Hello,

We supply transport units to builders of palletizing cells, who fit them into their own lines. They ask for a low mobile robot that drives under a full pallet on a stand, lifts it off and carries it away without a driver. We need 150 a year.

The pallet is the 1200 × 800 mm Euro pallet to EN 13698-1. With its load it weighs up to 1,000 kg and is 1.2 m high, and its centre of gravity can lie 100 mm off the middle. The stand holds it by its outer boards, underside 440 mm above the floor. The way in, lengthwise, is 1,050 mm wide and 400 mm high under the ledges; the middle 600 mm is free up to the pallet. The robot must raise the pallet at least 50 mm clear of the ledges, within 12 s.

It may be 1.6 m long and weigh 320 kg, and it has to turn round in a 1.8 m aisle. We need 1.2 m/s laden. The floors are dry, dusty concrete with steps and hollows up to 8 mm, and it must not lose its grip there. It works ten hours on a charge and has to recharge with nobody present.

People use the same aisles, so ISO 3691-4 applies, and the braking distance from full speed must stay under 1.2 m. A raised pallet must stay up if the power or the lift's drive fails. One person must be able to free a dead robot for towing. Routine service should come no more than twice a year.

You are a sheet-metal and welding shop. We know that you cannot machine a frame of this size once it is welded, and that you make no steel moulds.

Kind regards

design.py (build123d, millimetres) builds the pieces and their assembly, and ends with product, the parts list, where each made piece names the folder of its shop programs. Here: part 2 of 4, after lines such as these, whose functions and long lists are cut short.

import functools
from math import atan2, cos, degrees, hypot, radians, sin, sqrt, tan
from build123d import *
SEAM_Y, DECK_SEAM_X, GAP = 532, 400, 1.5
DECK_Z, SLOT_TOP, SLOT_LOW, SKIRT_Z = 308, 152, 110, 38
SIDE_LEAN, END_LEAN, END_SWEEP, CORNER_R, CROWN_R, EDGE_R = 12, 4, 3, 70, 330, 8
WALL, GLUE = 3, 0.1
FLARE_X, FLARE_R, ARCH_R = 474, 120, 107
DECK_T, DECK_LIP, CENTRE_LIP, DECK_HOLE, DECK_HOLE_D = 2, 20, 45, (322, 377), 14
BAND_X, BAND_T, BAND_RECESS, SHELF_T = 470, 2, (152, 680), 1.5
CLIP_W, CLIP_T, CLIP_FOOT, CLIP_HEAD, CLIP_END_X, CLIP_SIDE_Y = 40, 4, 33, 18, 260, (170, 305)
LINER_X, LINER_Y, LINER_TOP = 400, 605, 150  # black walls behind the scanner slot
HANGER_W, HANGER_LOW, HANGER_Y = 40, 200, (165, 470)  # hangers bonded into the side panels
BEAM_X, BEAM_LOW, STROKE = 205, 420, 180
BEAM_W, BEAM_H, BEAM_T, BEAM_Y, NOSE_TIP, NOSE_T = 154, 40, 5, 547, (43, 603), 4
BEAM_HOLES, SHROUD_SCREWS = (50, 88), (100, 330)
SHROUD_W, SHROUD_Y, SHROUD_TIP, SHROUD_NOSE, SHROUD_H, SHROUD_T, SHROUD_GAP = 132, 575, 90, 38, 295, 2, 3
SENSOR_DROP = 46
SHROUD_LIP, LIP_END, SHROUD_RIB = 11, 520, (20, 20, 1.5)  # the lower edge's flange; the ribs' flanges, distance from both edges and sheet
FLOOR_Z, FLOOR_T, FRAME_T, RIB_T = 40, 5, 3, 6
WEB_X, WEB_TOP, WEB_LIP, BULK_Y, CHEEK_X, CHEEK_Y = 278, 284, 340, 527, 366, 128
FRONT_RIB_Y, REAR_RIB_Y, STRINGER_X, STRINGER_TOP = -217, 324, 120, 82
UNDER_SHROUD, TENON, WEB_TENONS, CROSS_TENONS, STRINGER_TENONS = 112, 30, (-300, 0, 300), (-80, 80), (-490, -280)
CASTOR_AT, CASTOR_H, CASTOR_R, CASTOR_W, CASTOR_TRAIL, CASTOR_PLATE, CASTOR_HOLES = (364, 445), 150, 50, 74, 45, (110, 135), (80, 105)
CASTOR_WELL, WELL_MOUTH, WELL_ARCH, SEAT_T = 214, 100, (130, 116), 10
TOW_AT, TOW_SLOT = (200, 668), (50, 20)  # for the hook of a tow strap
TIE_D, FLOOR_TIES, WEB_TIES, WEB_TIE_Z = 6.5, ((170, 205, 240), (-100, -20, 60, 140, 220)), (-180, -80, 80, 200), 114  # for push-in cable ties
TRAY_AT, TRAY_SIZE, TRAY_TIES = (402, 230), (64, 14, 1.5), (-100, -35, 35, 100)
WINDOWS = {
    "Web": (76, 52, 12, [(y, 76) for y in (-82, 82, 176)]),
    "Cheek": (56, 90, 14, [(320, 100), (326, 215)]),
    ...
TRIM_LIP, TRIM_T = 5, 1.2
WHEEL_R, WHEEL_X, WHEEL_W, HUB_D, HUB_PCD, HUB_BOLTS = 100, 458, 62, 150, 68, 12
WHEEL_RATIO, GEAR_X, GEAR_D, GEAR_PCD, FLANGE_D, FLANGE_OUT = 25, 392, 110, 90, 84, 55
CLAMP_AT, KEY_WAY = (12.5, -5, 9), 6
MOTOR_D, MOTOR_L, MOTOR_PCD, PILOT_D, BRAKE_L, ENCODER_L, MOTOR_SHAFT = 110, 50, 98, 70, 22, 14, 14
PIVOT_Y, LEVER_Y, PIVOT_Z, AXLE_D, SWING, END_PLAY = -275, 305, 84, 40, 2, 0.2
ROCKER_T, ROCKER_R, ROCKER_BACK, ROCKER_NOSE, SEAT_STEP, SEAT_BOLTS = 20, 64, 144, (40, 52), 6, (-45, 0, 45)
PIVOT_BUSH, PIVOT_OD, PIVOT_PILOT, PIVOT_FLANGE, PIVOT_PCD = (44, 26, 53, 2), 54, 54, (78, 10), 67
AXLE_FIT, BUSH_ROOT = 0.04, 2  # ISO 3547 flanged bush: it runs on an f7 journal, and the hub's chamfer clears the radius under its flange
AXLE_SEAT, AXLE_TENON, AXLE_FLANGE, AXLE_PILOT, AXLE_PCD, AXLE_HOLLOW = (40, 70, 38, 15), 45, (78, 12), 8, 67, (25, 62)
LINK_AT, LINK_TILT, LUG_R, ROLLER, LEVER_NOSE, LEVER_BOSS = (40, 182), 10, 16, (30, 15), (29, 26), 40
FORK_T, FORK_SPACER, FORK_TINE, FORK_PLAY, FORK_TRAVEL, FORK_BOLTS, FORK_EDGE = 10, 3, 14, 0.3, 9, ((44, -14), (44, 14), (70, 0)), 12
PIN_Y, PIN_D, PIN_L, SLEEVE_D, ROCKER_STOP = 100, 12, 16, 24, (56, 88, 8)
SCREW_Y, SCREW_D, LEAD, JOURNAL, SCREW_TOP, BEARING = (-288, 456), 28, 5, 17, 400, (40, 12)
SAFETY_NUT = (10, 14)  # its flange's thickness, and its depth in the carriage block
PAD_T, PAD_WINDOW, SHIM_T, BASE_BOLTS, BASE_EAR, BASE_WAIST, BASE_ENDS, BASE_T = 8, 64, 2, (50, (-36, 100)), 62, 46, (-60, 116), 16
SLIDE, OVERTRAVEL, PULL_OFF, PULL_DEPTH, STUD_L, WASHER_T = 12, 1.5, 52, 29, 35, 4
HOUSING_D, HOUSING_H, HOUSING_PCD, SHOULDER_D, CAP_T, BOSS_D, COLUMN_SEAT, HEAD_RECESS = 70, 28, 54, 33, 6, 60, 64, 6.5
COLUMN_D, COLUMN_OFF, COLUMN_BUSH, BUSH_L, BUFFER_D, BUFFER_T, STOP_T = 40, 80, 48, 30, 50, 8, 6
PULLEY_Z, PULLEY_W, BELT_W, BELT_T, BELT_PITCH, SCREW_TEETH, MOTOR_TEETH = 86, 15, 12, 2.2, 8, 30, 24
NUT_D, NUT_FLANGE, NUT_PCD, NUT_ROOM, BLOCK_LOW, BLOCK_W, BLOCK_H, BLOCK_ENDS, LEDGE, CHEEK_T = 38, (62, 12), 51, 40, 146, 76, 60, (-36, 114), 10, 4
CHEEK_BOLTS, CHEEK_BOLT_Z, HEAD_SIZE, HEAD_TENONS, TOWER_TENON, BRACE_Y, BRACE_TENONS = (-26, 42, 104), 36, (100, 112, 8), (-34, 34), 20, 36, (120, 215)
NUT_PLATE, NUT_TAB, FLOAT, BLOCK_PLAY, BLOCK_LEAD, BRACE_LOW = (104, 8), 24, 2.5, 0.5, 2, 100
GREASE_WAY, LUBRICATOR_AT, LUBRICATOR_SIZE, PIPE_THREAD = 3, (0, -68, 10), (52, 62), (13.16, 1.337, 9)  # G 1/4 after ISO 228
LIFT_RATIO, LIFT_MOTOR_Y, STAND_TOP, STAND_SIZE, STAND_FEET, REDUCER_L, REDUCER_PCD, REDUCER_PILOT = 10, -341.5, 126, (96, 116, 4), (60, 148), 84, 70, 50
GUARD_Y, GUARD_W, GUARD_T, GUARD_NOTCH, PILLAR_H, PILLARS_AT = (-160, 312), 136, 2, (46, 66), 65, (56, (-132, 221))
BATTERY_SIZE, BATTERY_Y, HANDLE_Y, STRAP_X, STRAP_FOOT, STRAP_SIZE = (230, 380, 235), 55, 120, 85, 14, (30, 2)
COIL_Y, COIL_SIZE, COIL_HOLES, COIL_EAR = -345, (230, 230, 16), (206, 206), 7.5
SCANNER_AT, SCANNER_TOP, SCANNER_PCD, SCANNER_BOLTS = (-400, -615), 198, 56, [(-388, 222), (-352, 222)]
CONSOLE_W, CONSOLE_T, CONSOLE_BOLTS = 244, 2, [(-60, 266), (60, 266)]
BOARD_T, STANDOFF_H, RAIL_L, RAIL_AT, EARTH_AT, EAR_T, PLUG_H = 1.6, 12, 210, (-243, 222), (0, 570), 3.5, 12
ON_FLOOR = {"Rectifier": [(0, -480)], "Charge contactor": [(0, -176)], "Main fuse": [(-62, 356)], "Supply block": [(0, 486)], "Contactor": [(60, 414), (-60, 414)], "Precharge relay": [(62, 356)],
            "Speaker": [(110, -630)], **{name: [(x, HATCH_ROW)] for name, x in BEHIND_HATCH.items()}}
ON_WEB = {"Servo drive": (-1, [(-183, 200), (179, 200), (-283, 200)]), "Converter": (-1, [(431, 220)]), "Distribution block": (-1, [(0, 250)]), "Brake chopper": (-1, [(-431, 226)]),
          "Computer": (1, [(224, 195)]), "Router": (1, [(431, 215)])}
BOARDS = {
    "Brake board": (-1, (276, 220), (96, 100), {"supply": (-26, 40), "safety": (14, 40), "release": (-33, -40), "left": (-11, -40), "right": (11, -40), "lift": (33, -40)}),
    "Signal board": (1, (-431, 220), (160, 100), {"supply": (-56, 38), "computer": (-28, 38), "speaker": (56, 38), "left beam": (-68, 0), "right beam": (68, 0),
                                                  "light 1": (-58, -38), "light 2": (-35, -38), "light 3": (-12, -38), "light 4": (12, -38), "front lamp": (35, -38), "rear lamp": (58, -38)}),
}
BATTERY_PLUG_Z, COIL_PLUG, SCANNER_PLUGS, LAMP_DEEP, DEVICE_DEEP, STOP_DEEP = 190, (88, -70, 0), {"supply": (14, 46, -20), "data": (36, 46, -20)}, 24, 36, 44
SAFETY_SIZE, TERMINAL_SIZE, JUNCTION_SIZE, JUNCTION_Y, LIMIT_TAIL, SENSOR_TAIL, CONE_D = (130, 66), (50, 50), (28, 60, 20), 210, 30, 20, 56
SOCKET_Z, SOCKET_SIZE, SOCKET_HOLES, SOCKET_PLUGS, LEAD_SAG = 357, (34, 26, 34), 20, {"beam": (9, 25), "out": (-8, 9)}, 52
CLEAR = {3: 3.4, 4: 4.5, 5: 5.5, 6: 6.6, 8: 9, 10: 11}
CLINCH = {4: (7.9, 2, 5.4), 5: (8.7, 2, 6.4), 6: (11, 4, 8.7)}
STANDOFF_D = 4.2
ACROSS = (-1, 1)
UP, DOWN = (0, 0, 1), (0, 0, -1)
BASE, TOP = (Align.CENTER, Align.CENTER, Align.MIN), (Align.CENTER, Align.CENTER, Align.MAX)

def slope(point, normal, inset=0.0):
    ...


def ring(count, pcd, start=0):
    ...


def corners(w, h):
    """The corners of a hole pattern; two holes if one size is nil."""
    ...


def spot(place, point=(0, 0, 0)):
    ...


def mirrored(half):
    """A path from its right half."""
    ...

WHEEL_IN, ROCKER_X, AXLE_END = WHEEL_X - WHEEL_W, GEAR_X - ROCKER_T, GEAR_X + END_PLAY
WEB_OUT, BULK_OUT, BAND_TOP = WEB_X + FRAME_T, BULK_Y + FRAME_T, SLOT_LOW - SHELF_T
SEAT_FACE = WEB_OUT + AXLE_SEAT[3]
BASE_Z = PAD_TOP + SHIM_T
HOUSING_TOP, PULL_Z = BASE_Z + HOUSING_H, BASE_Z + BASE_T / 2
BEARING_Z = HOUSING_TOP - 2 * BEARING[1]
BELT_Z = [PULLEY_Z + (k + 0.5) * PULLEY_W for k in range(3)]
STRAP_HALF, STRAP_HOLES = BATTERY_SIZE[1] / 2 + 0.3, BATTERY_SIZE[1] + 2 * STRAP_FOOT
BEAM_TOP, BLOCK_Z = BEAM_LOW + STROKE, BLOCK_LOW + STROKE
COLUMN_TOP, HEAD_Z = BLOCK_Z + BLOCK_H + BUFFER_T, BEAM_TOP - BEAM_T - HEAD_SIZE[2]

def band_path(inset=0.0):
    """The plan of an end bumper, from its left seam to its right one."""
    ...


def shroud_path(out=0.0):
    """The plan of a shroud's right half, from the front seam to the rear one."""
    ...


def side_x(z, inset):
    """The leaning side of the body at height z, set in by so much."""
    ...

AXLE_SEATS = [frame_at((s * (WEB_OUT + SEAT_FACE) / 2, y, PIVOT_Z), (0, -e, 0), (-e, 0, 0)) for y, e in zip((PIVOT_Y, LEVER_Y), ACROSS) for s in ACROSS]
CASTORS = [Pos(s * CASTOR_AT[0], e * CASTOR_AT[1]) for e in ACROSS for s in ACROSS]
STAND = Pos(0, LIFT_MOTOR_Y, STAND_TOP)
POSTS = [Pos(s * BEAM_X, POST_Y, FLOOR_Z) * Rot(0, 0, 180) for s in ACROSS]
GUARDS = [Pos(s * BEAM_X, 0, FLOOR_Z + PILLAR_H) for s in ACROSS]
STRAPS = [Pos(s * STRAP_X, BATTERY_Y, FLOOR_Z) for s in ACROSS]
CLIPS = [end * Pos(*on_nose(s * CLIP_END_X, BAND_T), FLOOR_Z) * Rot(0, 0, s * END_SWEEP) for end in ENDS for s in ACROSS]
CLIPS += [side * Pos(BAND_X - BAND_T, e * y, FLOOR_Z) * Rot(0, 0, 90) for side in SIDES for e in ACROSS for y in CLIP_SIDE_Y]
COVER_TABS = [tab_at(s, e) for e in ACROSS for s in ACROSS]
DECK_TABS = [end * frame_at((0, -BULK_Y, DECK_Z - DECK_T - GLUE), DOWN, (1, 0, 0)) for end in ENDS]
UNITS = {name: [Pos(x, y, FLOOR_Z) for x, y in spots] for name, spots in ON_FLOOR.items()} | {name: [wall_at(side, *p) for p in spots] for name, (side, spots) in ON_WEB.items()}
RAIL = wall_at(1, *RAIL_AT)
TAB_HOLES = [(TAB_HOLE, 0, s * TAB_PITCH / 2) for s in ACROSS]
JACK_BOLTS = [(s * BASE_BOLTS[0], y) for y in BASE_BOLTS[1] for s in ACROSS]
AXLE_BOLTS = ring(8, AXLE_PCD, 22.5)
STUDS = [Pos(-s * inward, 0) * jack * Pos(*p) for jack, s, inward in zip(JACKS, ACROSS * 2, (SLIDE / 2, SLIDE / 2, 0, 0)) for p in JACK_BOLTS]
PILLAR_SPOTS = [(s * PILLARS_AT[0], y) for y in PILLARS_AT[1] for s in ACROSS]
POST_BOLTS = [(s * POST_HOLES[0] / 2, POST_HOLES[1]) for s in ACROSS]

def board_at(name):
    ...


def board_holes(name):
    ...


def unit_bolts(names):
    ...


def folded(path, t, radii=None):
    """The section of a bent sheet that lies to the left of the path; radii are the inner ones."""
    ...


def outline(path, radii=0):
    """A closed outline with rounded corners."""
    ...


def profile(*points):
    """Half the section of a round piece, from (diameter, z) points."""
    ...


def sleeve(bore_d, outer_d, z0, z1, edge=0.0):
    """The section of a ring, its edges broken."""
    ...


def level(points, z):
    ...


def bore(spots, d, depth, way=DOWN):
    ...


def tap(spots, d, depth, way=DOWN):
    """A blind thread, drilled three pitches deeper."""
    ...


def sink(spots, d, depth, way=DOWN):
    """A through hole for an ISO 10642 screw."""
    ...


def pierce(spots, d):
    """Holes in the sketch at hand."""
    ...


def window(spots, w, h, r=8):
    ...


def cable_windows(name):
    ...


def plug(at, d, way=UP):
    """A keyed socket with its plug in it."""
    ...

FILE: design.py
def make_shroud_half():
    half, under = SHROUD_W / 2, -BEAM_T
    flanges = ((under, -1, SHROUD_SCREWS[1] / 2 + 25, SHROUD_SCREWS[0] / 2 - 10), (under - SHROUD_H, 1, LIP_END, half - SHROUD_LIP))
    with BuildPart() as shroud:
        with BuildSketch(Plane.XY.offset(under)):
            add(folded(shroud_path(), SHROUD_T))
        extrude(amount=-SHROUD_H)
        for z, way, reach, edge in flanges:
            with Locations((half, 0, z)):
                Box(10, 2 * reach + 6, 14, mode=Mode.SUBTRACT)
            with BuildSketch(Plane.XZ):
                add(folded([(edge, z), (half, z), (half, z + 10 * way)][::way], SHROUD_T))
            extrude(amount=reach, both=True)
        bore(level(corners(*SHROUD_SCREWS)[2:], under), CLINCH[4][2], SHROUD_T)
        bore([(0, -SHROUD_Y, -SENSOR_DROP)], 18.4, 2 * SHROUD_Y, (0, 1, 0))
    return shroud.part


def make_shroud_rib():
    # It ties both walls together under each pair of shroud screws
    (flange, edge, t), half = SHROUD_RIB, SHROUD_W / 2 - SHROUD_T - GLUE
    with BuildPart() as rib:
        with BuildSketch(Plane.XY.offset(-BEAM_T - edge)):
            add(folded(mirrored([(half, 0), (half, flange)]), t))
        extrude(amount=2 * edge - SHROUD_H)
    return rib.part


def make_pallet_sensor():
    """An M18 sensor that looks up through the beam's window."""
    with BuildPart() as sensor:
        Cylinder(11.5, 14, align=BASE)
        fillet(sensor.edges().sort_by(Axis.Z)[-1], 2)
        with Locations(Plane(origin=(0, 0, 7), z_dir=(0, 1, 0))):
            Cylinder(5, 16, align=BASE)
        Cylinder(9, SENSOR_TAIL, align=TOP)
    return sensor.part


def make_sensor_junction():
    # Under each beam
    _, length, high = JUNCTION_SIZE
    with BuildPart() as junction:
        Box(*JUNCTION_SIZE, align=TOP)
        fillet(junction.edges().filter_by(Axis.Z), 5)
        plug((0, 0, -high), 12, DOWN)
        for e in ACROSS:
            plug((0, e * length / 2, -high / 2), 12, (0, e, 0))
    return junction.part


def make_beam_socket():
    # On each switch post, above the deck: the beam's lead is plugged here
    _, high, deep = SOCKET_SIZE
    with BuildPart() as socket:
        Box(*SOCKET_SIZE, align=BASE)
        fillet(socket.edges().filter_by(Axis.Z), 3)
        bore(level(corners(SOCKET_HOLES, 0), deep), CLEAR[4], deep)
        bore(level(corners(SOCKET_HOLES, 0), deep), 8, deep - EAR_T)
        for x, z in SOCKET_PLUGS.values():
            plug((x, -high / 2, z), 12, (0, -1, 0))
    return socket.part


# Frame: laser-cut plates, tenoned into the floor plate and welded
def castor_wells(spots):
    """Room for the castors to swivel, open to the side."""
    pierce(spots, CASTOR_WELL)
    window([(x + CASTOR_WELL / 2 * (1 if x > 0 else -1), y) for x, y, *_ in map(tuple, spots)], CASTOR_WELL / 2, WELL_MOUTH, 0)


def make_floor_plate():
    edge, notch = band_path(BAND_T + 0.3)[1:-1], [(WHEEL_IN - 3, ARCH_R + 3), (WHEEL_IN - 3, ROCKER_R + 6), (WEB_OUT + 12, ROCKER_R + 6)]
    side = [(edge[-1][0], -notch[0][1]), *[(x, -y) for x, y in notch], *reversed(notch), (edge[-1][0], notch[0][1])]
    radii = [CORNER_R - BAND_T, 2, 6, 6, 2, CORNER_R - BAND_T] + [4] * len(side)
    with BuildPart() as floor:
        with BuildSketch(Plane.XY.offset(FLOOR_Z)):
            add(outline(edge + side + [(-x, -y) for x, y in edge + side], radii * 2))
            castor_wells([at.position for at in CASTORS])
            pierce([at.position for at in STUDS], CLEAR[10])
            pierce([(COIL_PLUG[0], COIL_Y + COIL_PLUG[1])], 30)
            pierce([spot(UNITS["Speaker"][0], p) for p in [(0, 0), *ring(8, CONE_D - 16)]], 9)
            pierce([(s * x, y) for s in ACROSS for x in FLOOR_TIES[0] for y in FLOOR_TIES[1]], TIE_D)
            window(corners(2 * TOW_AT[0], 2 * TOW_AT[1]), *TOW_SLOT)
            window([(0, BATTERY_Y + e * 90) for e in ACROSS], 180, 150, 20)
            window([(s * (WEB_X + FRAME_T / 2), y) for s in ACROSS for y in WEB_TENONS], FRAME_T + 0.6, TENON + 0.3, 0)
            window([spot(at, (AXLE_TENON, 0, 0)) for at in AXLE_SEATS], AXLE_SEAT[3] + 0.3, TENON + 0.3, 0)
            window([(s * (STRINGER_X + RIB_T / 2), y) for s in ACROSS for y in STRINGER_TENONS], RIB_T + 0.3, TENON + 0.3, 0)
            window([(x, e * (BULK_Y + FRAME_T / 2)) for e in ACROSS for x in CROSS_TENONS], TENON + 0.3, FRAME_T + 0.6, 0)
            window([(x, y) for y in (FRONT_RIB_Y + RIB_T / 2, REAR_RIB_Y - RIB_T / 2) for x in CROSS_TENONS], TENON + 0.3, RIB_T + 0.3, 0)
            pierce([spot(at, (0, CLIP_FOOT, 0)) for at in CLIPS] + [spot(STAND, p) for p in corners(*STAND_FEET)] + [spot(at, p) for at in GUARDS for p in PILLAR_SPOTS], 5)
            pierce([spot(at, p) for at in STRAPS for p in corners(0, STRAP_HOLES)] + [spot(at, p) for at in POSTS for p in POST_BOLTS] + [EARTH_AT], 5)
            pierce([(x, COIL_Y + y) for x, y in corners(*COIL_HOLES)] + [at.position for at in unit_bolts(ON_FLOOR)], 4)
        extrude(amount=-FLOOR_T)
    return floor.part


def web_bolts(side):
    return unit_bolts([name for name in ON_WEB if ON_WEB[name][0] == side]) + [RAIL * Pos(s * (RAIL_L / 2 - 8), 0) for s in ACROSS if side > 0]


def web_fixings(side):
    """What a web carries, as (y, z) on its outer face: holes for the units' nuts and for the boards' standoffs."""
    posts = [board_at(name) * Pos(*p) for name in BOARDS if BOARDS[name][0] == side for p in board_holes(name)]
    return [[(side * at.position.Y, at.position.Z) for at in group] for group in (web_bolts(side), posts)]


def make_web(side):
    """Built as the right one: the left one is turned half round, so its y runs the other way."""
    bolts, posts = web_fixings(side)
    with BuildPart() as web:
        with BuildSketch(Plane.XZ):
            add(folded([(WEB_OUT, FLOOR_Z), (WEB_OUT, WEB_TOP - FRAME_T), (WEB_LIP, WEB_TOP - FRAME_T)], FRAME_T, [2 * FRAME_T]))
        extrude(amount=BULK_Y, both=True)
        with BuildSketch(Plane.YZ.offset(WEB_X)):
            tenons(WEB_TENONS)
        extrude(amount=FRAME_T)
        with BuildSketch(Plane.YZ.offset(WEB_X)):
            with Locations((side * (REAR_RIB_Y - RIB_T / 2), FLOOR_Z)):
                Rectangle(RIB_T + 0.3, 2 * (UNDER_SHROUD - FLOOR_Z))
            with Locations(*[(e * CASTOR_AT[1], FLOOR_Z) for e in ACROSS]):
                RectangleRounded(WELL_ARCH[0], 2 * (WELL_ARCH[1] - FLOOR_Z), 20)
            with Locations(*[(side * y, z) for y, z in WINDOWS["Web"][3]]):
                RectangleRounded(*WINDOWS["Web"][:3])
            for spots, d in (([(SCREW_Y[0] - PULL_OFF, PULL_Z)], CLEAR[8]), ([(y, WEB_TIE_Z) for y in WEB_TIES], TIE_D)):
                with Locations(*[(side * y, z) for y, z in spots]):
                    Circle(d / 2)
            with Locations(*bolts):
                Circle(CLINCH[4][2] / 2)
            with Locations(*posts):
                Circle(STANDOFF_D / 2)
        extrude(amount=FRAME_T, mode=Mode.SUBTRACT)
        bore([(DECK_HOLE[0], e * y, WEB_TOP) for e in ACROSS for y in (DECK_HOLE[1], *HANGER_Y)], CLINCH[6][2], FRAME_T)
    return web.part


def make_power_web():
    return make_web(-1)


def make_signal_web():
    return make_web(1)


def tenons(places=CROSS_TENONS):
    with Locations(*[(at, FLOOR_Z) for at in places]):
        Rectangle(TENON, 2 * FLOOR_T - 1)


def make_bulkhead():
    top = DECK_Z - DECK_T
    inner, outer, lip, well = BEAM_X - SHROUD_W / 2 - SHROUD_GAP - 5, WEB_X + 1, top - DECK_LIP, CASTOR_AT[0] - WELL_ARCH[0] / 2
    half = [(inner, top), (inner, UNDER_SHROUD), (outer - 5, UNDER_SHROUD), (outer - 5, lip - 2), (outer, lip - 2), (outer, top), (DECK_SEAM_X - 6, top), (DECK_SEAM_X - 6, lip - 2),
            (side_x(lip - 2, WALL + 2), lip - 2), (side_x(SLOT_TOP + 6, WALL + 2), SLOT_TOP + 6), (LINER_X - 2, SLOT_TOP + 6), (LINER_X - 2, WELL_ARCH[1]), (well, WELL_ARCH[1]), (well, FLOOR_Z)]
    radii = [2, 3, 3, 1, 1, 2, 2, 2, 3, 3, 3, 3, 20, 0]
    bolts = [spot(at, p) for at in COVER_TABS + DECK_TABS if at.position.Y < 0 for p in TAB_HOLES]
    with BuildPart() as bulkhead:
        with BuildSketch(Plane.XZ.offset(BULK_Y)):
            add(outline(mirrored(half), radii[::-1] + radii))
            tenons()
            cable_windows("Middle")
            cable_windows("Corner")
            pierce([(p.X, p.Z) for p in bolts], CLEAR[6])  # the play sets the covers' seams
            pierce(SCANNER_BOLTS + CONSOLE_BOLTS, CLINCH[5][2])
            pierce([(s * BEAM_X, PULL_Z) for s in ACROSS], CLEAR[8])
            pierce([(s * BEAM_X, BELT_Z[0]) for s in ACROSS], 12.5)
        extrude(amount=FRAME_T)
    return bulkhead.part


def make_rib(half, y):
    with BuildPart() as rib:
        with BuildSketch(Plane.XZ.offset(-y)):
            add(outline(mirrored(half)))
            tenons()
        extrude(amount=RIB_T)
    return rib.part


def make_front_rib():
    return make_rib([(WEB_X, UNDER_SHROUD), (WEB_X, FLOOR_Z)], FRONT_RIB_Y + RIB_T)


def make_rear_rib():
    """Its ends stand in slots of the webs."""
    return make_rib([(WEB_OUT - 0.3, UNDER_SHROUD), (WEB_OUT - 0.3, FLOOR_Z)], REAR_RIB_Y)


def make_stringer():
    with BuildPart() as stringer:
        with BuildSketch(Plane.YZ):
            add(outline([(-BULK_Y, FLOOR_Z), (FRONT_RIB_Y, FLOOR_Z), (FRONT_RIB_Y, STRINGER_TOP), (-BULK_Y, STRINGER_TOP)]))
            tenons(STRINGER_TENONS)
        extrude(amount=RIB_T / 2, both=True)
    return stringer.part


def make_wheel_cheek():
    """Its wing reaches over rocker and lever, backs the side panel and carries the cable tray and the deck's outer lip."""
    top, out, low, high = WEB_TOP - FRAME_T, CHEEK_X, TRAY_AT[1] - 16, DECK_Z - DECK_LIP
    wing = [(out, low), (side_x(low, WALL + 1), low), (side_x(high, WALL + 1), high), (WEB_LIP + 10, high), (WEB_LIP + 10, top)]
    with BuildPart() as cheek:
        with BuildSketch(Plane.XZ):
            add(outline([(WEB_OUT, FLOOR_Z), (out, FLOOR_Z), *wing, (WEB_OUT + 8, top), (WEB_OUT, top - 8)], [0, 0, 6, 4, 4, 2, 2, 0, 0]))
            cable_windows("Cheek")
            cable_windows("Tray")
        extrude(amount=FRAME_T / 2, both=True)
    return cheek.part


def make_cable_tray():
    """It roofs the tyre from cheek to cheek; the leads that cross the wheel arch are tied down in it."""
    wide, high, t = TRAY_SIZE
    with BuildPart() as tray:
        with BuildSketch(Plane.XZ):
            add(folded(mirrored([(wide / 2, 0), (wide / 2, high)]), t))
        extrude(amount=CHEEK_Y, both=True)
        bore([(0, y, t) for y in TRAY_TIES], TIE_D, t)
    return tray.part


def make_edge_trim(name):
    w, h, r, _ = WINDOWS[name]
    with BuildPart() as trim:
        with BuildSketch():
            RectangleRounded(w + 2 * TRIM_LIP, h + 2 * TRIM_LIP, r + TRIM_LIP)
            window([(0, 0)], w - 2 * TRIM_T, h - 2 * TRIM_T, r - TRIM_T)
        extrude(amount=FRAME_T / 2 + TRIM_T, both=True)
        with BuildSketch():
            Rectangle(2 * w, 2 * h)
            window([(0, 0)], w, h, r)
        extrude(amount=FRAME_T / 2, both=True, mode=Mode.SUBTRACT)
    return trim.part


def make_axle_seat():
    """Tenoned into the floor plate and welded to the web, it reaches along to the rib that takes the axle's moment. Built about the pivot, x toward the robot's middle."""
    (end, middle, top, t), foot = AXLE_SEAT, FLOOR_Z - PIVOT_Z
    with BuildPart() as seat:
        with BuildSketch():
            add(outline([(-end, foot), (middle, foot), (middle, UNDER_SHROUD - PIVOT_Z), (end / 2, top), (-end, top)], [0, 0, 4, 20, 20]))
            with Locations((AXLE_TENON, foot)):
                Rectangle(TENON, 2 * FLOOR_T - 1)
            pierce([(0, 0)], AXLE_D)
            pierce(AXLE_BOLTS, 6)
        extrude(amount=t / 2, both=True)
    return seat.part


def make_pad(inner, castor_y, inward=0):
    """It only carries a jack and locates nothing, so the welding may move it. Built about the left jack's screw."""
    near, far, out = SCREW_Y[0] - FRONT_RIB_Y, SCREW_Y[1] - REAR_RIB_Y, WEB_X - BEAM_X
    with BuildPart() as pad:
        with BuildSketch():
            add(outline([(inner, near), (out, near), (out, far), (inner, far)]))
            pierce([(CASTOR_AT[0] - BEAM_X, castor_y)], CASTOR_WELL)
            pierce([(0, 0)], PAD_WINDOW)
            pierce([(x - inward, y) for x, y in JACK_BOLTS], 8)
        extrude(amount=PAD_T / 2, both=True)
    return pad.part


def make_lift_pad():
    return make_pad(STRINGER_X + RIB_T - BEAM_X, SCREW_Y[0] + CASTOR_AT[1], SLIDE / 2)


def make_rear_pad():
    return make_pad(BEAM_X - WEB_X, SCREW_Y[1] - CASTOR_AT[1])


# Castors: twin polyurethane wheels under a 135 x 110 plate
def make_castor_plate():
    with BuildPart() as plate:
        with BuildSketch(Plane.XY.offset(CASTOR_H)):
            RectangleRounded(*CASTOR_PLATE, 10)
            pierce(corners(*CASTOR_HOLES), CLEAR[10])
        extrude(amount=-6)
        revolve(profile((0, CASTOR_H - 6), (0, CASTOR_H - 18), (70, CASTOR_H - 18), (70, CASTOR_H - 12), (60, CASTOR_H - 12), (60, CASTOR_H - 6)))
    return plate.part


def make_castor_fork():
    z = CASTOR_H
    with BuildPart() as fork:
        revolve(profile((0, z - 24), (88, z - 24), (88, z - 7), (60.1, z - 7), (60.1, z - 11.9), (70.1, z - 11.9), (70.1, z - 18.05), (0, z - 18.05)))
        with BuildSketch(Plane.YZ):
            add(outline([(-34, z - 24), (CASTOR_TRAIL - 14, CASTOR_R - 18), (CASTOR_TRAIL + 20, CASTOR_R - 18), (38, z - 24)], [0, 14, 14, 0]))
        extrude(amount=5, both=True)
        with Locations(Plane(origin=(0, CASTOR_TRAIL, CASTOR_R), z_dir=(1, 0, 0))):
            Cylinder(14, 14)
            Cylinder(10, CASTOR_W - 4)
        for s in ACROSS:
            with Locations(Plane(origin=(s * (CASTOR_W / 2 - 4), CASTOR_TRAIL, CASTOR_R), z_dir=(s, 0, 0))):
                Cylinder(14, 4, align=BASE)
    return fork.part


def make_castor_wheel():
    d, out = 2 * CASTOR_R, CASTOR_W / 2
    with BuildPart() as wheel:
        revolve(profile((20.1, 7.1), (d - 4, 7.1), (d, 9), (d, out - 2), (d - 4, out), (76, out), (70, out - 4.1), (20.1, out - 4.1)))
    return wheel.part


# Flat servo motor with brake and encoder, built from its flange with the shaft along z; one type for all three axes
MOTOR_PLUGS = {"power": (-36, MOTOR_D / 2 - 2, 16), "brake": (-MOTOR_L - 11, 41, 10), "encoder": (-MOTOR_L - BRAKE_L - 7, 21, 10)}


def motor_plug(name):
    z, r, d = MOTOR_PLUGS[name]
    plug((0, r, z), d, (0, 1, 0))


def make_motor_stator():
    with BuildPart() as stator:
        revolve(profile((17.1, 3), (PILOT_D - 1, 3), (PILOT_D - 0.04, 2.5), (PILOT_D - 0.04, 0), (MOTOR_D - 2, 0), (MOTOR_D, -1), (MOTOR_D, 1 - MOTOR_L), (MOTOR_D - 2, -MOTOR_L), (17.1, -MOTOR_L),
                        (17.1, 8 - MOTOR_L), (88, 8 - MOTOR_L), (88, 12 - MOTOR_L), (65, 12 - MOTOR_L), (65, -12), (88, -12), (88, -8), (17.1, -8)))
        bore(level(ring(4, MOTOR_PCD, 45), 0), CLEAR[5], MOTOR_L)
        motor_plug("power")
    return stator.part


def make_motor_rotor():
    back = -MOTOR_L - BRAKE_L - 10
    with BuildPart() as rotor:
        revolve(profile((0, 30), (MOTOR_SHAFT - 1, 30), (MOTOR_SHAFT, 29.5), (MOTOR_SHAFT, 4), (17, 4), (17, -8.05), (24, -8.05), (24, -12), (64, -12), (64, 12 - MOTOR_L), (24, 12 - MOTOR_L),
                        (24, 8.05 - MOTOR_L), (17, 8.05 - MOTOR_L), (17, -MOTOR_L), (12, -MOTOR_L), (12, back), (0, back)))
    return rotor.part


def make_motor_brake():
    z = -MOTOR_L
    with BuildPart() as brake:
        revolve(profile((68, z), (84, z), (84, z - BRAKE_L + 1), (82, z - BRAKE_L), (16, z - BRAKE_L), (16, z - 6), (68, z - 6)))
        motor_plug("brake")
    return brake.part


def make_brake_disc():
    with BuildPart() as disc:
        revolve(sleeve(12, 64, -MOTOR_L - 5.7, -MOTOR_L - 0.3))
    return disc.part


def make_motor_encoder():
    z = -MOTOR_L - BRAKE_L
    with BuildPart() as encoder:
        revolve(profile((38, z), (44, z), (44, z - ENCODER_L), (0, z - ENCODER_L), (0, z - 11), (38, z - 11)))
        motor_plug("encoder")
    return encoder.part


def make_encoder_disc():
    with BuildPart() as disc:
        revolve(sleeve(12, 34, -MOTOR_L - BRAKE_L - 9, -MOTOR_L - BRAKE_L - 5))
    return disc.part


# Wheel gearbox and wheel, built from the gearbox's seat with z outward
RIM_IN, RIM_OUT, RIM_BORE = WHEEL_IN - GEAR_X, WHEEL_X - GEAR_X, 126

def make_gearbox_housing():
    with BuildPart() as housing:
        revolve(profile((30, -6), (PILOT_D - 1, -6), (PILOT_D - 0.04, -5.5), (PILOT_D - 0.04, 0), (GEAR_D, 0), (GEAR_D, 40), (GEAR_D - 4, 42), (72.1, 42), (72.1, 34.05), (82.1, 34.05),
                        (82.1, 25.95), (72.1, 25.95), (72.1, 8), (24.1, 8), (24.1, -3), (30, -3)))
        bore(level(ring(6, GEAR_PCD), 0), 6, 16, UP)
    return housing.part


def make_gearbox_output():
    with BuildPart() as output:
        revolve(profile((0, FLANGE_OUT), (FLANGE_D - 1, FLANGE_OUT), (FLANGE_D - 0.04, FLANGE_OUT - 0.5), (FLANGE_D - 0.04, 42.5), (72, 42.5), (72, 34), (82, 34), (82, 26), (72, 26), (72, 9), (25, 9), (25, 28.2), (0, 28.2)))
        bore(level(ring(HUB_BOLTS, HUB_PCD), FLANGE_OUT), 6, 12)
    return output.part


def make_gearbox_input():
    """The slit hub that clamps the motor shaft, and the first sun; built from the motor's flange."""
    x, seat, z = CLAMP_AT
    with BuildPart() as sun:
        revolve(profile((MOTOR_SHAFT, 5), (MOTOR_SHAFT + 1, z - 4.5), (38, z - 4.5), (38, z + 4.5), (24, z + 4.5), (24, 48), (0, 48), (0, 31), (MOTOR_SHAFT, 31)))
        Box(20, 1.5, 22, align=(Align.MIN, Align.CENTER, Align.MIN), mode=Mode.SUBTRACT)
        bore([CLAMP_AT], 7.5, 20, (0, -1, 0))
        bore([CLAMP_AT], CLEAR[4], -seat, (0, 1, 0))
        bore([(x, 0, z)], 4, 20, (0, 1, 0))
    return sun.part


def make_wheel_hub():
    with BuildPart() as hub:
        revolve(profile((0, RIM_OUT - 1), (HUB_D - 14, RIM_OUT - 1), (HUB_D - 12, RIM_OUT), (HUB_D - 1, RIM_OUT), (HUB_D, RIM_OUT - 0.5), (HUB_D, RIM_IN + 0.5), (HUB_D - 1, RIM_IN), (RIM_BORE + 2, RIM_IN),
                        (RIM_BORE, RIM_IN + 1), (RIM_BORE, FLANGE_OUT - 3), (FLANGE_D + 1, FLANGE_OUT - 3), (FLANGE_D, FLANGE_OUT - 2.5), (FLANGE_D, FLANGE_OUT), (0, FLANGE_OUT)))
        sink(level(ring(HUB_BOLTS, HUB_PCD), RIM_OUT - 1), 6, 12)
    return hub.part


def make_tyre():
    with BuildPart() as tyre:
        revolve(profile((HUB_D + 0.04, RIM_IN + 0.5), (2 * WHEEL_R, RIM_IN + 2), (2 * WHEEL_R, RIM_OUT - 2), (HUB_D + 0.04, RIM_OUT - 0.5)))
        fillet(tyre.edges().filter_by(GeomType.CIRCLE).group_by(SortBy.RADIUS)[-1], 4)
    return tyre.part


def make_encoder_ring():
    with BuildPart() as magnet:
        revolve(sleeve(RIM_BORE + 4, HUB_D - 3, RIM_IN - 2, RIM_IN))
    return magnet.part


HEAD_SEAT, HEAD_BOLTS = ROCKER_R, [(x, -ROCKER_T / 2) for x in (-14, 14)]
HEAD_PLUG = (0, HEAD_SEAT + 12, -9)


def make_read_head():
    with BuildPart() as head:
        with Locations((0, HEAD_SEAT + 6, -9)):
            Box(38, 12, 20)
        bore([(x, HEAD_SEAT, z) for x, z in HEAD_BOLTS], CLEAR[4], 12, (0, 1, 0))
        plug(HEAD_PLUG, 8, (0, 1, 0))
    return head.part


# Rockers, built from the gearbox's seat with z outward; `ahead` is the sign of x toward the castor
SEAT_LEVEL = CASTOR_H + SEAT_T - WHEEL_R


def rocker_spot(ahead, y, z):
    return -ahead * y, z - WHEEL_R


def castor_end(end, stock):
    """The corners (y, z, radius) round a castor's seat, from the back over the tip to the step; `stock` is left on the seat."""
    seat, (tip, heel) = CASTOR_H + SEAT_T, (end * (CASTOR_AT[1] - s * CASTOR_PLATE[1] / 2) for s in ACROSS)
    return [(heel - end * 20, seat + ROCKER_NOSE[1], 60), (tip, seat + ROCKER_NOSE[0], 10), (tip, seat - stock, 0), (heel, seat - stock, 0), (heel, seat - SEAT_STEP, 0)]


def rocker_outline(ahead, stock=0):
    r, tail, belly, (y, z) = ROCKER_R, PIN_Y + 18, PIVOT_Z - PIVOT_FLANGE[0] / 2, LINK_AT
    lug = [(y + LUG_R, WHEEL_R + r / 2, 12), (y + LUG_R, z + LUG_R, 15), (y - LUG_R, z + LUG_R, 15), (y - LUG_R, WHEEL_R + r, 3)]
    top = [(tail, PIVOT_Z + 18, 14), *lug, (-r / 2, WHEEL_R + r, 12), (-WHEEL_R, ROCKER_BACK, 60), (PIVOT_Y + 20, ROCKER_BACK, 60)]
    under = [(PIVOT_Y - 37, belly, 30), (PIVOT_Y + 35, belly, 30), (-r - 10, belly + 9, 30), (-r / 2, WHEEL_R - r, 30), (r / 2, WHEEL_R - r, 30), (r + 8, PIVOT_Z - 22, 30), (tail, PIVOT_Z - 18, 14)]
    path = top + castor_end(-1, stock) + under
    return outline([rocker_spot(ahead, y, z) for y, z, _ in path], [radius for *_, radius in path])


def pivot_bolts(ahead):
    x, y = rocker_spot(ahead, PIVOT_Y, PIVOT_Z)
    return [(x + dx, y + dy) for dx, dy in ring(6, PIVOT_PCD)]


def seat_bolts(x, y):
    return [(x + along, y, -ROCKER_T / 2) for along in SEAT_BOLTS]


def chamfered_bore(at, d):
    revolve(Pos(*at) * profile((0, 0), (d + 1, 0), (d, -0.5), (d, 0.5 - ROCKER_T), (d + 1, -ROCKER_T), (0, -ROCKER_T)), Axis((*at, 0), UP), mode=Mode.SUBTRACT)


def make_rocker(ahead):
    with BuildPart() as rocker:
        extrude(rocker_outline(ahead), ROCKER_T, dir=DOWN)
        chamfered_bore((0, 0), PILOT_D)
        chamfered_bore(rocker_spot(ahead, PIVOT_Y, PIVOT_Z), PIVOT_PILOT)
        bore(level(ring(6, GEAR_PCD) + pivot_bolts(ahead), 0), CLEAR[6], ROCKER_T)
        bore(level(ring(6, GEAR_PCD), -ROCKER_T), 11, 7, UP)
        bore(level([rocker_spot(ahead, PIN_Y, PIVOT_Z), rocker_spot(ahead, *LINK_AT)], 0), 10, ROCKER_T)
        tap(level(ring(4, MOTOR_PCD, 45), -ROCKER_T), 5, 12, UP)
        tap(seat_bolts(ahead * CASTOR_AT[1], SEAT_LEVEL), 10, 22, (0, 1, 0))
        tap([(x, HEAD_SEAT, z) for x, z in HEAD_BOLTS], 4, 10, (0, -1, 0))
        bore([(CLAMP_AT[0], 0, CLAMP_AT[2] - ROCKER_T)], KEY_WAY, ROCKER_R, (0, -1, 0))
    return rocker.part


def make_left_rocker():
    return make_rocker(1)


def make_right_rocker():
    return make_rocker(-1)


# Levers, built from the pivot with x toward the castor, and their forks, built from the rocker's roller
LEVER_SEAT = CASTOR_AT[1] - LEVER_Y, CASTOR_H + SEAT_T - PIVOT_Z
LEVER_LINK = Pos(LINK_AT[0] - LEVER_Y, LINK_AT[1] - PIVOT_Z) * Rot(0, 0, -LINK_TILT)
LEVER_BOLTS = [spot(LEVER_LINK, p) for p in FORK_BOLTS]


def lever_outline(stock=0):
    r, (tip, half) = LEVER_BOSS, LEVER_NOSE
    arm = [(LEVER_LINK, tip - LEVER_LINK.position.X - 2 * r, -half, 30), (LEVER_LINK, tip, -half, 8), (LEVER_LINK, tip, half, 8), (LEVER_LINK, -LEVER_LINK.position.X - r / 2, half, 60)]
    path = [(r, 0.7 * r, 30), (r, -r, r - 2), (-r, -r, r - 2), *[(*tuple(spot(at, (u, v)))[:2], radius) for at, u, v, radius in arm]]
    path += [(y - LEVER_Y, z - PIVOT_Z, radius) for y, z, radius in castor_end(1, stock)]
    return outline([p[:2] for p in path], [p[2] for p in path])


def make_lever():
    with BuildPart() as lever:
        extrude(lever_outline(), ROCKER_T, dir=DOWN)
        chamfered_bore((0, 0), PIVOT_PILOT)
        bore(level(ring(6, PIVOT_PCD), 0), CLEAR[6], ROCKER_T)
        bore(level(LEVER_BOLTS, 0), 10, ROCKER_T)
        tap(seat_bolts(*LEVER_SEAT), 10, 22, (0, 1, 0))
    return lever.part


def fork_outline(*front):
    """Round the three screws, and forward to the corners given."""
    (u, v), tail = FORK_BOLTS[1], FORK_BOLTS[2][0] + FORK_EDGE
    half = [*front, (u + FORK_EDGE, v + FORK_EDGE, FORK_EDGE), (tail, FORK_EDGE / 2, FORK_EDGE / 2)]
    path = half + [(x, -y, radius) for x, y, radius in reversed(half)]
    return outline([p[:2] for p in path], [p[2] for p in path])


def make_lever_fork():
    """Its upper tine presses on the roller; the lower one holds the castor up when the robot is lifted."""
    slot, mouth = ROLLER[0] + FORK_PLAY, FORK_TRAVEL + 5
    with BuildPart() as fork:
        with BuildSketch():
            add(fork_outline((-mouth, slot / 2 + FORK_TINE / 2, 3), (FORK_TRAVEL, slot / 2 + FORK_TINE, 20)))
            with Locations((-FORK_TRAVEL, 0)):
                SlotCenterToCenter(4 * FORK_TRAVEL, slot, mode=Mode.SUBTRACT)
            pierce(FORK_BOLTS, CLEAR[10])
        extrude(amount=FORK_T)
    return fork.part


def make_fork_spacer():
    with BuildPart() as spacer:
        with BuildSketch():
            add(fork_outline((LEVER_NOSE[0], FORK_BOLTS[1][1] + FORK_EDGE, 8)))
            pierce(FORK_BOLTS, CLEAR[10])
        extrude(amount=FORK_SPACER)
    return spacer.part


def make_link_roller():
    # Its ring, which turns on needles, and its sleeve with the two side washers are drawn as one
    d, wide = ROLLER
    with BuildPart() as roller:
        revolve(profile((10, 0), (23, 0), (23, 0.5), (d - 1.2, 0.5), (d, 1.1), (d, wide - 1.1), (d - 1.2, wide - 0.5), (23, wide - 0.5), (23, wide), (10, wide)))
    return roller.part


def make_rocker_seat():
    """The steel plate between a rocker or lever and its castor, built about the castor."""
    with BuildPart() as seat:
        with BuildSketch():
            RectangleRounded(*CASTOR_PLATE, 10)
            pierce(corners(*CASTOR_HOLES), 10)
            window([(-22, 0)], 36, 64, 16)
        extrude(amount=SEAT_T)
        sink([(GEAR_X - ROCKER_T / 2 - CASTOR_AT[0], y, 0) for y in SEAT_BOLTS], 10, SEAT_T, UP)
    return seat.part


PIVOT_ENDS = SEAT_FACE + AXLE_FLANGE[1] + PIVOT_BUSH[3] - ROCKER_X, ROCKER_T - PIVOT_BUSH[3]


def make_pivot_hub():
    (inner, outer), (wide, thick), seat, pilot = PIVOT_ENDS, PIVOT_FLANGE, PIVOT_BUSH[0], PIVOT_PILOT - 0.04
    mouth = seat + 2 * BUSH_ROOT
    with BuildPart() as hub:
        revolve(profile((seat, inner + BUSH_ROOT), (mouth, inner), (PIVOT_OD - 1, inner), (PIVOT_OD, inner + 0.5), (PIVOT_OD, -thick), (wide - 1, -thick), (wide, 0.5 - thick), (wide, -0.5), (wide - 1, 0),
                        (pilot, 0), (pilot, outer - 0.5), (pilot - 1, outer), (mouth, outer), (seat, outer - BUSH_ROOT)))
        bore(level(ring(6, PIVOT_PCD), 0), 6, thick)
    return hub.part


def make_pivot_bush():
    seat, length, wide, thick = PIVOT_BUSH
    with BuildPart() as bush:
        revolve(profile((AXLE_D + 0.06, thick - 1.5), (AXLE_D + 3, thick), (wide, thick), (wide, 0), (seat + 0.05, 0), (seat + 0.05, thick - length + 0.6), (seat - 1, thick - length), (AXLE_D + 0.06, thick - length)))
        fillet(bush.edges().filter_by(GeomType.CIRCLE).filter_by_position(Axis.Z, -0.1, 0.1).sort_by(SortBy.RADIUS)[0], BUSH_ROOT)
    return bush.part


def make_pivot_axle():
    # A flanged stub, built from its seat; the shims that set the end play are left off
    (wide, thick), (hollow, deep), pilot, journal, end = AXLE_FLANGE, AXLE_HOLLOW, AXLE_D - 0.2, AXLE_D - AXLE_FIT, AXLE_END - SEAT_FACE
    with BuildPart() as axle:
        revolve(profile((0, -AXLE_PILOT), (pilot - 2, -AXLE_PILOT), (pilot, 1 - AXLE_PILOT), (pilot, 0), (wide - 1, 0), (wide, 0.5), (wide, thick - 0.5), (wide - 1, thick),
                        (journal + 2, thick), (journal, thick + 1), (journal, end - 1), (journal - 2, end), (0, end)))
        bore([(0, 0, -AXLE_PILOT)], hollow, deep, UP)
        tap([(0, 0, end)], 10, 20)
        bore(level(AXLE_BOLTS, thick), CLEAR[6], thick)
    return axle.part


def make_rocker_stop():
    """Its window ends the swing of rocker and lever both ways."""
    wide, high, t = ROCKER_STOP
    with BuildPart() as stop:
        with BuildSketch(Plane.YZ):
            with Locations((CHEEK_Y, FLOOR_Z)):
                Rectangle(wide, high, align=(Align.MAX, Align.MIN))
            window([(PIN_Y, PIVOT_Z)], SLEEVE_D + 4, SLEEVE_D + 2 * (PIN_Y - PIVOT_Y) * sin(radians(SWING)), 6)
        extrude(amount=t / 2, both=True)
    return stop.part


def make_stop_pin():
    with BuildPart() as pin:
        revolve(profile((0, -16), (9, -16), (10, -15.5), (10, 0), (PIN_D, 0), (PIN_D, PIN_L), (18, PIN_L), (18, PIN_L + 9), (0, PIN_L + 9)))
        with BuildSketch(Plane.XY.offset(PIN_L + 9)):
            RegularPolygon(3, 6, major_radius=False)
        extrude(amount=-5, mode=Mode.SUBTRACT)
    return pin.part


def make_ring(bore_d, outer_d, thick):
    with BuildPart() as washer:
        revolve(sleeve(bore_d, outer_d, 0, thick))
    return washer.part


# Lift. Each jack is built about its screw, with its column toward +y
KEY_Z, KEY_L, LOCK_NUT_H = PULLEY_Z + PULLEY_W, 25, 10
PULLEY_TOP, MOTOR_PULLEY_TOP = PULLEY_Z + 3 * PULLEY_W, PULLEY_Z + 2 * PULLEY_W
GREASE_PORT = (0, -NUT_FLANGE[0] / 2, -NUT_FLANGE[1] / 2)


def keyway(shaft_d, w, depth, z):
    with BuildSketch(Plane.YZ.offset(shaft_d / 2 - depth)) as slot:
        with Locations((0, z)):
            SlotOverall(KEY_L, w, rotation=90)
    return slot.sketch


def make_key(shaft_d, w, depth):
    with BuildPart() as key:
        extrude(keyway(shaft_d, w, depth, KEY_Z), w)
    return key.part


def make_lead_screw():
    """Tr 28 x 5 after ISO 2904: at 3.6 degrees of lead the load cannot turn it, whatever becomes of a belt."""
    end = BEARING_Z - LOCK_NUT_H - 1
    with BuildPart() as screw:
        revolve(profile((0, end), (JOURNAL - 1.5, end), (JOURNAL, end + 0.75), (JOURNAL, PULLEY_TOP), (SCREW_D, PULLEY_TOP), (SCREW_D, SCREW_TOP - 2), (SCREW_D - 4, SCREW_TOP), (0, SCREW_TOP)))
        extrude(keyway(JOURNAL, 5, 3, KEY_Z), 5, mode=Mode.SUBTRACT)
    return screw.part


def make_lead_nut():
    """It has room in the block, and is screwed tight where its screw centres it. Grease enters the thread through its flange, and a wiper in each end keeps it there."""
    wide, thick = NUT_FLANGE
    with BuildPart() as nut:
        revolve(profile((SCREW_D + 0.2, -thick), (wide, -thick), (wide, 0), (NUT_D, 0), (NUT_D, 43), (NUT_D - 2, 44), (SCREW_D + 0.2, 44)))
        bore(level(ring(4, NUT_PCD, 45), 0), 6, thick)
        bore([GREASE_PORT], 6, 8, (0, 1, 0))
        bore([GREASE_PORT], GREASE_WAY, wide / 2, (0, 1, 0))
    return nut.part


def make_safety_nut():
    """It catches the carriage if the lead nut strips. The block is twelve leads high, so both threads are cut in step, with all the play under the safety nut's thread; a mark on the flange goes toward the lubricator."""
    (thick, deep), wide = SAFETY_NUT, NUT_FLANGE[0]
    with BuildPart() as nut:
        revolve(profile((SCREW_D + 0.2, -deep), (NUT_D, -deep), (NUT_D, 0), (wide, 0), (wide, thick), (SCREW_D + 0.2, thick)))
        bore(level(ring(4, NUT_PCD, 45), thick), CLEAR[6], thick)
    return nut.part


def make_grease_elbow():
    (x, y, top), (d, _, deep), port = LUBRICATOR_AT, PIPE_THREAD, Vector(GREASE_PORT)
    with BuildPart() as elbow:
        with Locations(Plane(origin=port, z_dir=(0, 1, 0))):
            Cylinder(3, 6, align=BASE)
            Cylinder(5, port.Y - y, align=TOP)
        with Locations(LUBRICATOR_AT):
            Cylinder(9, top + NUT_FLANGE[1], align=TOP)
        bore([LUBRICATOR_AT], d, deep + 2)
        bore([LUBRICATOR_AT], 2 * GREASE_WAY, top - port.Z + GREASE_WAY)
        bore([(x, y, port.Z)], GREASE_WAY, -y, (0, 1, 0))
    return elbow.part


def make_lubricator():
    """It feeds its nut for a year. At each change the nut's end play is gauged; at 1.2 mm the nut is renewed."""
    (wide, high), (d, _, deep) = LUBRICATOR_SIZE, PIPE_THREAD
    with BuildPart() as lubricator:
        revolve(profile((0, -deep), (d, -deep), (d, 0), (20, 0), (20, 4), (wide, 14), (wide, high - 2), (wide - 4, high), (0, high)))
        bore([(0, 0, -deep)], GREASE_WAY, deep, UP)
    return lubricator.part


def make_bearing_inner():
    d, wide = BEARING
    with BuildPart() as inner:
        revolve(profile((JOURNAL, 0.3), (JOURNAL + 0.6, 0), (25, 0), (25, 2), (28.4, 2), (28.4, 4), (31, 6), (28.4, 8), (28.4, wide - 2), (25, wide - 2), (25, wide), (JOURNAL + 0.6, wide), (JOURNAL, wide - 0.3)))
    return inner.part


def make_bearing_outer():
    d, wide = BEARING
    with BuildPart() as outer:
        revolve(profile((d, 0.5), (d - 1, 0), (32, 0), (32, 1), (28.5, 1), (28.5, 4), (31.1, 6), (28.5, 8), (28.5, wide - 1), (32, wide - 1), (32, wide), (d - 1, wide), (d, wide - 0.5)))
    return outer.part


def make_lock_nut():
    with BuildPart() as nut:
        revolve(profile((JOURNAL, 0), (24, 0), (28, -2), (28, -LOCK_NUT_H), (JOURNAL, -LOCK_NUT_H)))
        with Locations((0, 0, -LOCK_NUT_H)):
            with PolarLocations(14, 4):
                Box(4, 4, 9, align=BASE, mode=Mode.SUBTRACT)
    return nut.part


def make_pulley_spacer():
    with BuildPart() as spacer:
        revolve(sleeve(JOURNAL + 0.1, 24, HOUSING_TOP, PULLEY_Z, 0.3))
    return spacer.part


def base_outline():
    (near, far), ear, waist = BASE_ENDS, BASE_EAR, BASE_WAIST
    half = [(ear, near), (ear, near + 38), (waist, near + 50), (waist, far - 43), (ear, far - 31), (ear, far)]
    return outline(mirrored(half), 12)


def ridge_outline():
    with BuildSketch() as ridge:
        with Locations((0, COLUMN_OFF / 2)):
            SlotCenterToCenter(COLUMN_OFF, HOUSING_D, rotation=90)
    return ridge.sketch


def base_slots(rear):
    """The ends of each slot's middle line: a rear jack slides along, a front jack across, in slots that are open to the side."""
    if rear:
        return [((x, y + OVERTRAVEL), (x, y - SLIDE)) for x, y in JACK_BOLTS]
    return [((s * (BASE_BOLTS[0] - SLIDE / 2 - OVERTRAVEL), y), (s * (BASE_EAR + CLEAR[8]), y)) for y in BASE_BOLTS[1] for s in ACROSS]


def pull_holes(rear):
    return [((0, BASE_ENDS[0], PULL_Z), (0, 1, 0))] if rear else [((s * BASE_WAIST, PULL_OFF, PULL_Z), (-s, 0, 0)) for s in ACROSS]


COLUMN_BORE = COLUMN_D - 0.05


def make_base(rear):
    """It holds bearings and column parallel. Shims on its four studs set it plumb; with the nuts just loose it slides on them for a belt to go over the flanges, and a screw draws it back."""
    with BuildPart() as base:
        extrude(Pos(0, 0, BASE_Z) * base_outline(), BASE_T, dir=UP)
        extrude(Pos(0, 0, BASE_Z) * ridge_outline(), HOUSING_H)
        with Locations((0, COLUMN_OFF, BASE_Z)):
            Cylinder(BOSS_D / 2, UNDER_SHROUD - BASE_Z, align=BASE)
        for y, d, floor, top in ((0, BEARING[0], BEARING_Z, HOUSING_TOP), (COLUMN_OFF, COLUMN_BORE, COLUMN_SEAT, UNDER_SHROUD)):
            revolve(Pos(0, y) * profile((0, floor), (d, floor), (d, top - 0.5), (d + 1, top), (0, top)), Axis((0, y, 0), UP), mode=Mode.SUBTRACT)
        bore([(0, 0, BASE_Z)], SHOULDER_D, BASE_T, UP)
        bore([(0, COLUMN_OFF, BASE_Z)], CLEAR[10], BASE_T, UP)
        bore([(0, COLUMN_OFF, BASE_Z)], 19, HEAD_RECESS, UP)
        with BuildSketch(Plane.XY.offset(BASE_Z)):
            for start, end in base_slots(rear):
                SlotCenterPoint((Vector(start) + Vector(end)) / 2, end, CLEAR[8])
        extrude(amount=BASE_T, mode=Mode.SUBTRACT)
        tap(level(ring(4, HOUSING_PCD, 45), HOUSING_TOP), 5, 12)
        for at, way in pull_holes(rear):
            tap([at], 8, PULL_DEPTH, way)
    return base.part


def make_jack_base():
    return make_base(rear=False)


def make_rear_base():
    return make_base(rear=True)


def make_base_stud():
    with BuildPart() as stud:
        revolve(profile((0, -PAD_T), (6.8, -PAD_T), (8, 0.6 - PAD_T), (8, STUD_L - 1), (6, STUD_L), (0, STUD_L)))
    return stud.part


def make_bearing_cap():
    with BuildPart() as cap:
        with BuildSketch():
            Circle(HOUSING_D / 2)
            pierce([(0, 0)], SHOULDER_D)
        extrude(amount=CAP_T)
        sink(level(ring(4, HOUSING_PCD, 45), CAP_T), 5, CAP_T)
    return cap.part


def make_pulley(teeth, outer_d, tracks, bore_d, key_w, key_top):
    """HTD 8M tracks, each between two flanges."""
    high = tracks * PULLEY_W
    with BuildPart() as pulley:
        with BuildSketch(Plane.XY.offset(PULLEY_Z)):
            Circle(outer_d / 2)
            with PolarLocations(outer_d / 2 - 0.8, teeth):
                Circle(2.6, mode=Mode.SUBTRACT)
        extrude(amount=high)
        with Locations(*[(0, 0, PULLEY_Z + z) for z in (0.5, *range(PULLEY_W, high, PULLEY_W), high - 0.5)]):
            Cylinder(outer_d / 2 + 3.5, 1)
        with BuildSketch(Plane.XY.offset(PULLEY_Z)):
            Circle(bore_d / 2 + 0.01)
            Rectangle(key_top, key_w + 0.04, align=(Align.MIN, Align.CENTER))
        extrude(amount=high, mode=Mode.SUBTRACT)
    return pulley.part


def make_belt(*pulleys):
    # Anticlockwise round its pulleys (x, y, diameter); the teeth, 3.4 high, are left off
    with BuildPart() as belt:
        with BuildSketch():
            for grow, mode in ((BELT_T, Mode.ADD), (0.03, Mode.SUBTRACT)):
                rims, strands = [(Vector(x, y), d / 2 + grow) for x, y, d in pulleys], []
                for (a, ra), (b, rb) in zip(rims, rims[1:] + rims[:1]):
                    way, s = (b - a).normalized(), (ra - rb) / (b - a).length
                    out = way * s + Vector(way.Y, -way.X) * sqrt(1 - s * s)
                    strands.append((a + out * ra, b + out * rb))
                with BuildLine():
                    for (start, end), (onward, _) in zip(strands, strands[1:] + strands[:1]):
                        Line(start, end)
                        TangentArc(end, onward, tangent=end - start)
                make_face(mode=mode)
        extrude(amount=BELT_W / 2, both=True)
    return belt.part


def make_belt_guard():
    """The leads that cross under a beam lie tied to the floor beneath it, clear of belt and shroud."""
    (front, back), half = GUARD_Y, GUARD_W / 2
    with BuildPart() as guard:
        with BuildSketch():
            add(outline([(-half, front), (half, front), (half, back), (-half, back)], 6))
            window([(0, back)], GUARD_NOTCH[0], 2 * GUARD_NOTCH[1])
            pierce(PILLAR_SPOTS, CLEAR[5])
        extrude(amount=GUARD_T)
    return guard.part


def make_guard_pillar():
    with BuildPart() as pillar:
        with BuildSketch():
            RegularPolygon(4, 6, major_radius=False)
        extrude(amount=PILLAR_H)
        Cylinder(2.5, 6, align=TOP)
        bore([(0, 0, PILLAR_H)], 5, 10)
    return pillar.part


def make_stop_washer():
    with BuildPart() as washer:
        with BuildSketch():
            Circle(BUFFER_D / 2)
            pierce([(0, 0)], CLEAR[10])
        extrude(amount=STOP_T)
    return washer.part


def make_guide_column():
    """A length of ground shaft with a thread in each end."""
    d, low, high = COLUMN_D, COLUMN_SEAT, COLUMN_TOP
    with BuildPart() as column:
        revolve(profile((0, low), (d - 2, low), (d, low + 2), (d, high - 2), (d - 2, high), (0, high)))
        tap([(0, 0, high)], 10, 20)
        tap([(0, 0, low)], 10, 20, UP)
    return column.part


def make_column_bush():
    with BuildPart() as bush:
        revolve(sleeve(COLUMN_D + 0.1, COLUMN_BUSH + 0.05, 0, BUSH_L, 0.6))
    return bush.part


def block_outline(width):
    (near, far), half = BLOCK_ENDS, width / 2
    return outline([(-half, near), (half, near), (half, far), (-half, far)], 3)


BLOCK_SIDE = (BLOCK_W - BLOCK_PLAY) / 2


def make_carriage_block():
    """It is narrower than the welded and coated tower's fork, and leads it in; the screws then draw the cheeks against it."""
    with BuildPart() as block:
        extrude(block_outline(BLOCK_W + 2 * CHEEK_T), LEDGE)
        extrude(block_outline(2 * BLOCK_SIDE), BLOCK_H)
        for s in ACROSS:
            split(bisect_by=slope((s * BLOCK_SIDE, 0, BLOCK_H - BLOCK_LEAD), (s, 0, 1)), keep=Keep.BOTTOM)
        for y, d in ((0, NUT_ROOM), (COLUMN_OFF, COLUMN_BUSH)):
            revolve(Pos(0, y) * profile((0, 0), (d + 1, 0), (d, 0.5), (d, BLOCK_H - 0.5), (d + 1, BLOCK_H), (0, BLOCK_H)), Axis((0, y, 0), UP), mode=Mode.SUBTRACT)
        bore(level(ring(4, NUT_PCD, 45), BLOCK_H), CLEAR[6], BLOCK_H)
        for s in ACROSS:
            tap([(s * BLOCK_SIDE, y, CHEEK_BOLT_Z) for y in CHEEK_BOLTS], 8, 14, (-s, 0, 0))
    return block.part


TOWER_H = HEAD_Z - BLOCK_Z


def make_carriage_cheek():
    (near, far), top, half = BLOCK_ENDS, TOWER_H, HEAD_SIZE[1] / 2 - 6
    with BuildPart() as cheek:
        with BuildSketch(Plane.YZ):
            add(outline([(near - 4, LEDGE), (far + 4, LEDGE), (far + 4, BLOCK_H + 10), (half, top), (-half, top)], [2, 2, 20, 0, 0]))
            with Locations(*[(y, top) for y in HEAD_TENONS]):
                Rectangle(TOWER_TENON, 2 * HEAD_SIZE[2] - 4)
            window([(0, top)], NUT_TAB + 2 * FLOAT, 2 * NUT_PLATE[1] + 1, 0)
            window([(BRACE_Y, z) for z in BRACE_TENONS], FRAME_T + 0.3, TOWER_TENON + 0.3, 0)
            window([(-2, (BLOCK_H + top) / 2)], 40, top - BLOCK_H - 70, 16)
            pierce([(y, CHEEK_BOLT_Z) for y in CHEEK_BOLTS], CLEAR[8])
        extrude(amount=CHEEK_T / 2, both=True)
    return cheek.part


def make_carriage_brace():
    """It stands across the cheeks, between screw and column, and stiffens the tower sideways. Below it the cheeks are free to spring onto the block."""
    with BuildPart() as brace:
        with BuildSketch(Plane.XZ):
            with Locations((0, BRACE_LOW)):
                Rectangle(BLOCK_W, TOWER_H - NUT_PLATE[1] - BRACE_LOW - 12, align=(Align.CENTER, Align.MIN))
            with Locations(*[(0, z) for z in BRACE_TENONS]):
                Rectangle(BLOCK_W + 2 * CHEEK_T - 1, TOWER_TENON)
        extrude(amount=FRAME_T / 2, both=True)
    return brace.part


def make_carriage_head():
    with BuildPart() as head:
        with BuildSketch():
            RectangleRounded(*HEAD_SIZE[:2], 6)
            pierce([(0, 0)], 50)
            pierce(corners(*BEAM_HOLES), 6 + 2 * FLOAT)
            window([(s * HEAD_SIZE[0] / 2, y) for s in ACROSS for y in HEAD_TENONS], HEAD_SIZE[0] - BLOCK_W + 0.4, TOWER_TENON + 0.4, 0)
        extrude(amount=HEAD_SIZE[2])
    return head.part


def make_nut_plate():
    """Caged under the head by its tabs, it floats; the beam's screws clamp the head wherever the tower stands, and pull nothing into the guides."""
    with BuildPart() as plate:
        with BuildSketch():
            RectangleRounded(BLOCK_W - 2 * FLOAT, NUT_PLATE[0], 6)
            RectangleRounded(BLOCK_W + 2 * (CHEEK_T + 2 * FLOAT), NUT_TAB, 2)
            window([(0, 0)], 44, 60, 16)
            pierce(corners(*BEAM_HOLES), 6)
        extrude(amount=-NUT_PLATE[1])
    return plate.part


def make_motor_stand():
    (wide, span, t), drop = STAND_SIZE, FLOOR_Z - STAND_TOP
    with BuildPart() as stand:
        with BuildSketch(Plane.YZ):
            add(folded(mirrored([(span / 2, 0), (span / 2, drop + t), (STAND_FEET[1] / 2 + 10, drop + t)])[::-1], t))
        extrude(amount=wide / 2, both=True)
        bore([(0, 0, 0)], REDUCER_PILOT + 0.3, t)
        bore(level(ring(4, REDUCER_PCD), 0), CLEAR[6], t)
        bore(level(corners(*STAND_FEET), drop + t), CLEAR[5], t)
    return stand.part


def make_reducer_housing():
    top = REDUCER_L
    with BuildPart() as housing:
        revolve(profile((25.1, -3), (REDUCER_PILOT - 1, -3), (REDUCER_PILOT, -2.5), (REDUCER_PILOT, 0), (80, 0), (80, top - 22), (MOTOR_D, top - 18), (MOTOR_D, top), (PILOT_D, top), (PILOT_D, top - 14), (24.1, top - 14), (24.1, 52), (56, 52), (56, 19.95), (25.1, 19.95)))
        bore(level(ring(4, REDUCER_PCD), 0), 6, 14, UP)
        bore(level(ring(4, MOTOR_PCD, 45), top), 5, 13)
        bore([(-CLAMP_AT[0], 0, top - CLAMP_AT[2])], 8, MOTOR_D, (0, -1, 0))
    return housing.part


def make_reducer_output():
    end, seat = PULLEY_Z + 1 - STAND_TOP, MOTOR_PULLEY_TOP - STAND_TOP
    with BuildPart() as output:
        revolve(profile((0, end), (19, end), (20, end + 0.5), (20, seat), (25, seat), (25, 20), (55, 20), (55, 51.9), (25, 51.9), (25, 35.8), (0, 35.8)))
        extrude(keyway(20, 6, 3.5, KEY_Z - STAND_TOP), 6, mode=Mode.SUBTRACT)
        bore([(0, 0, end)], 6, 17, UP)
    return output.part
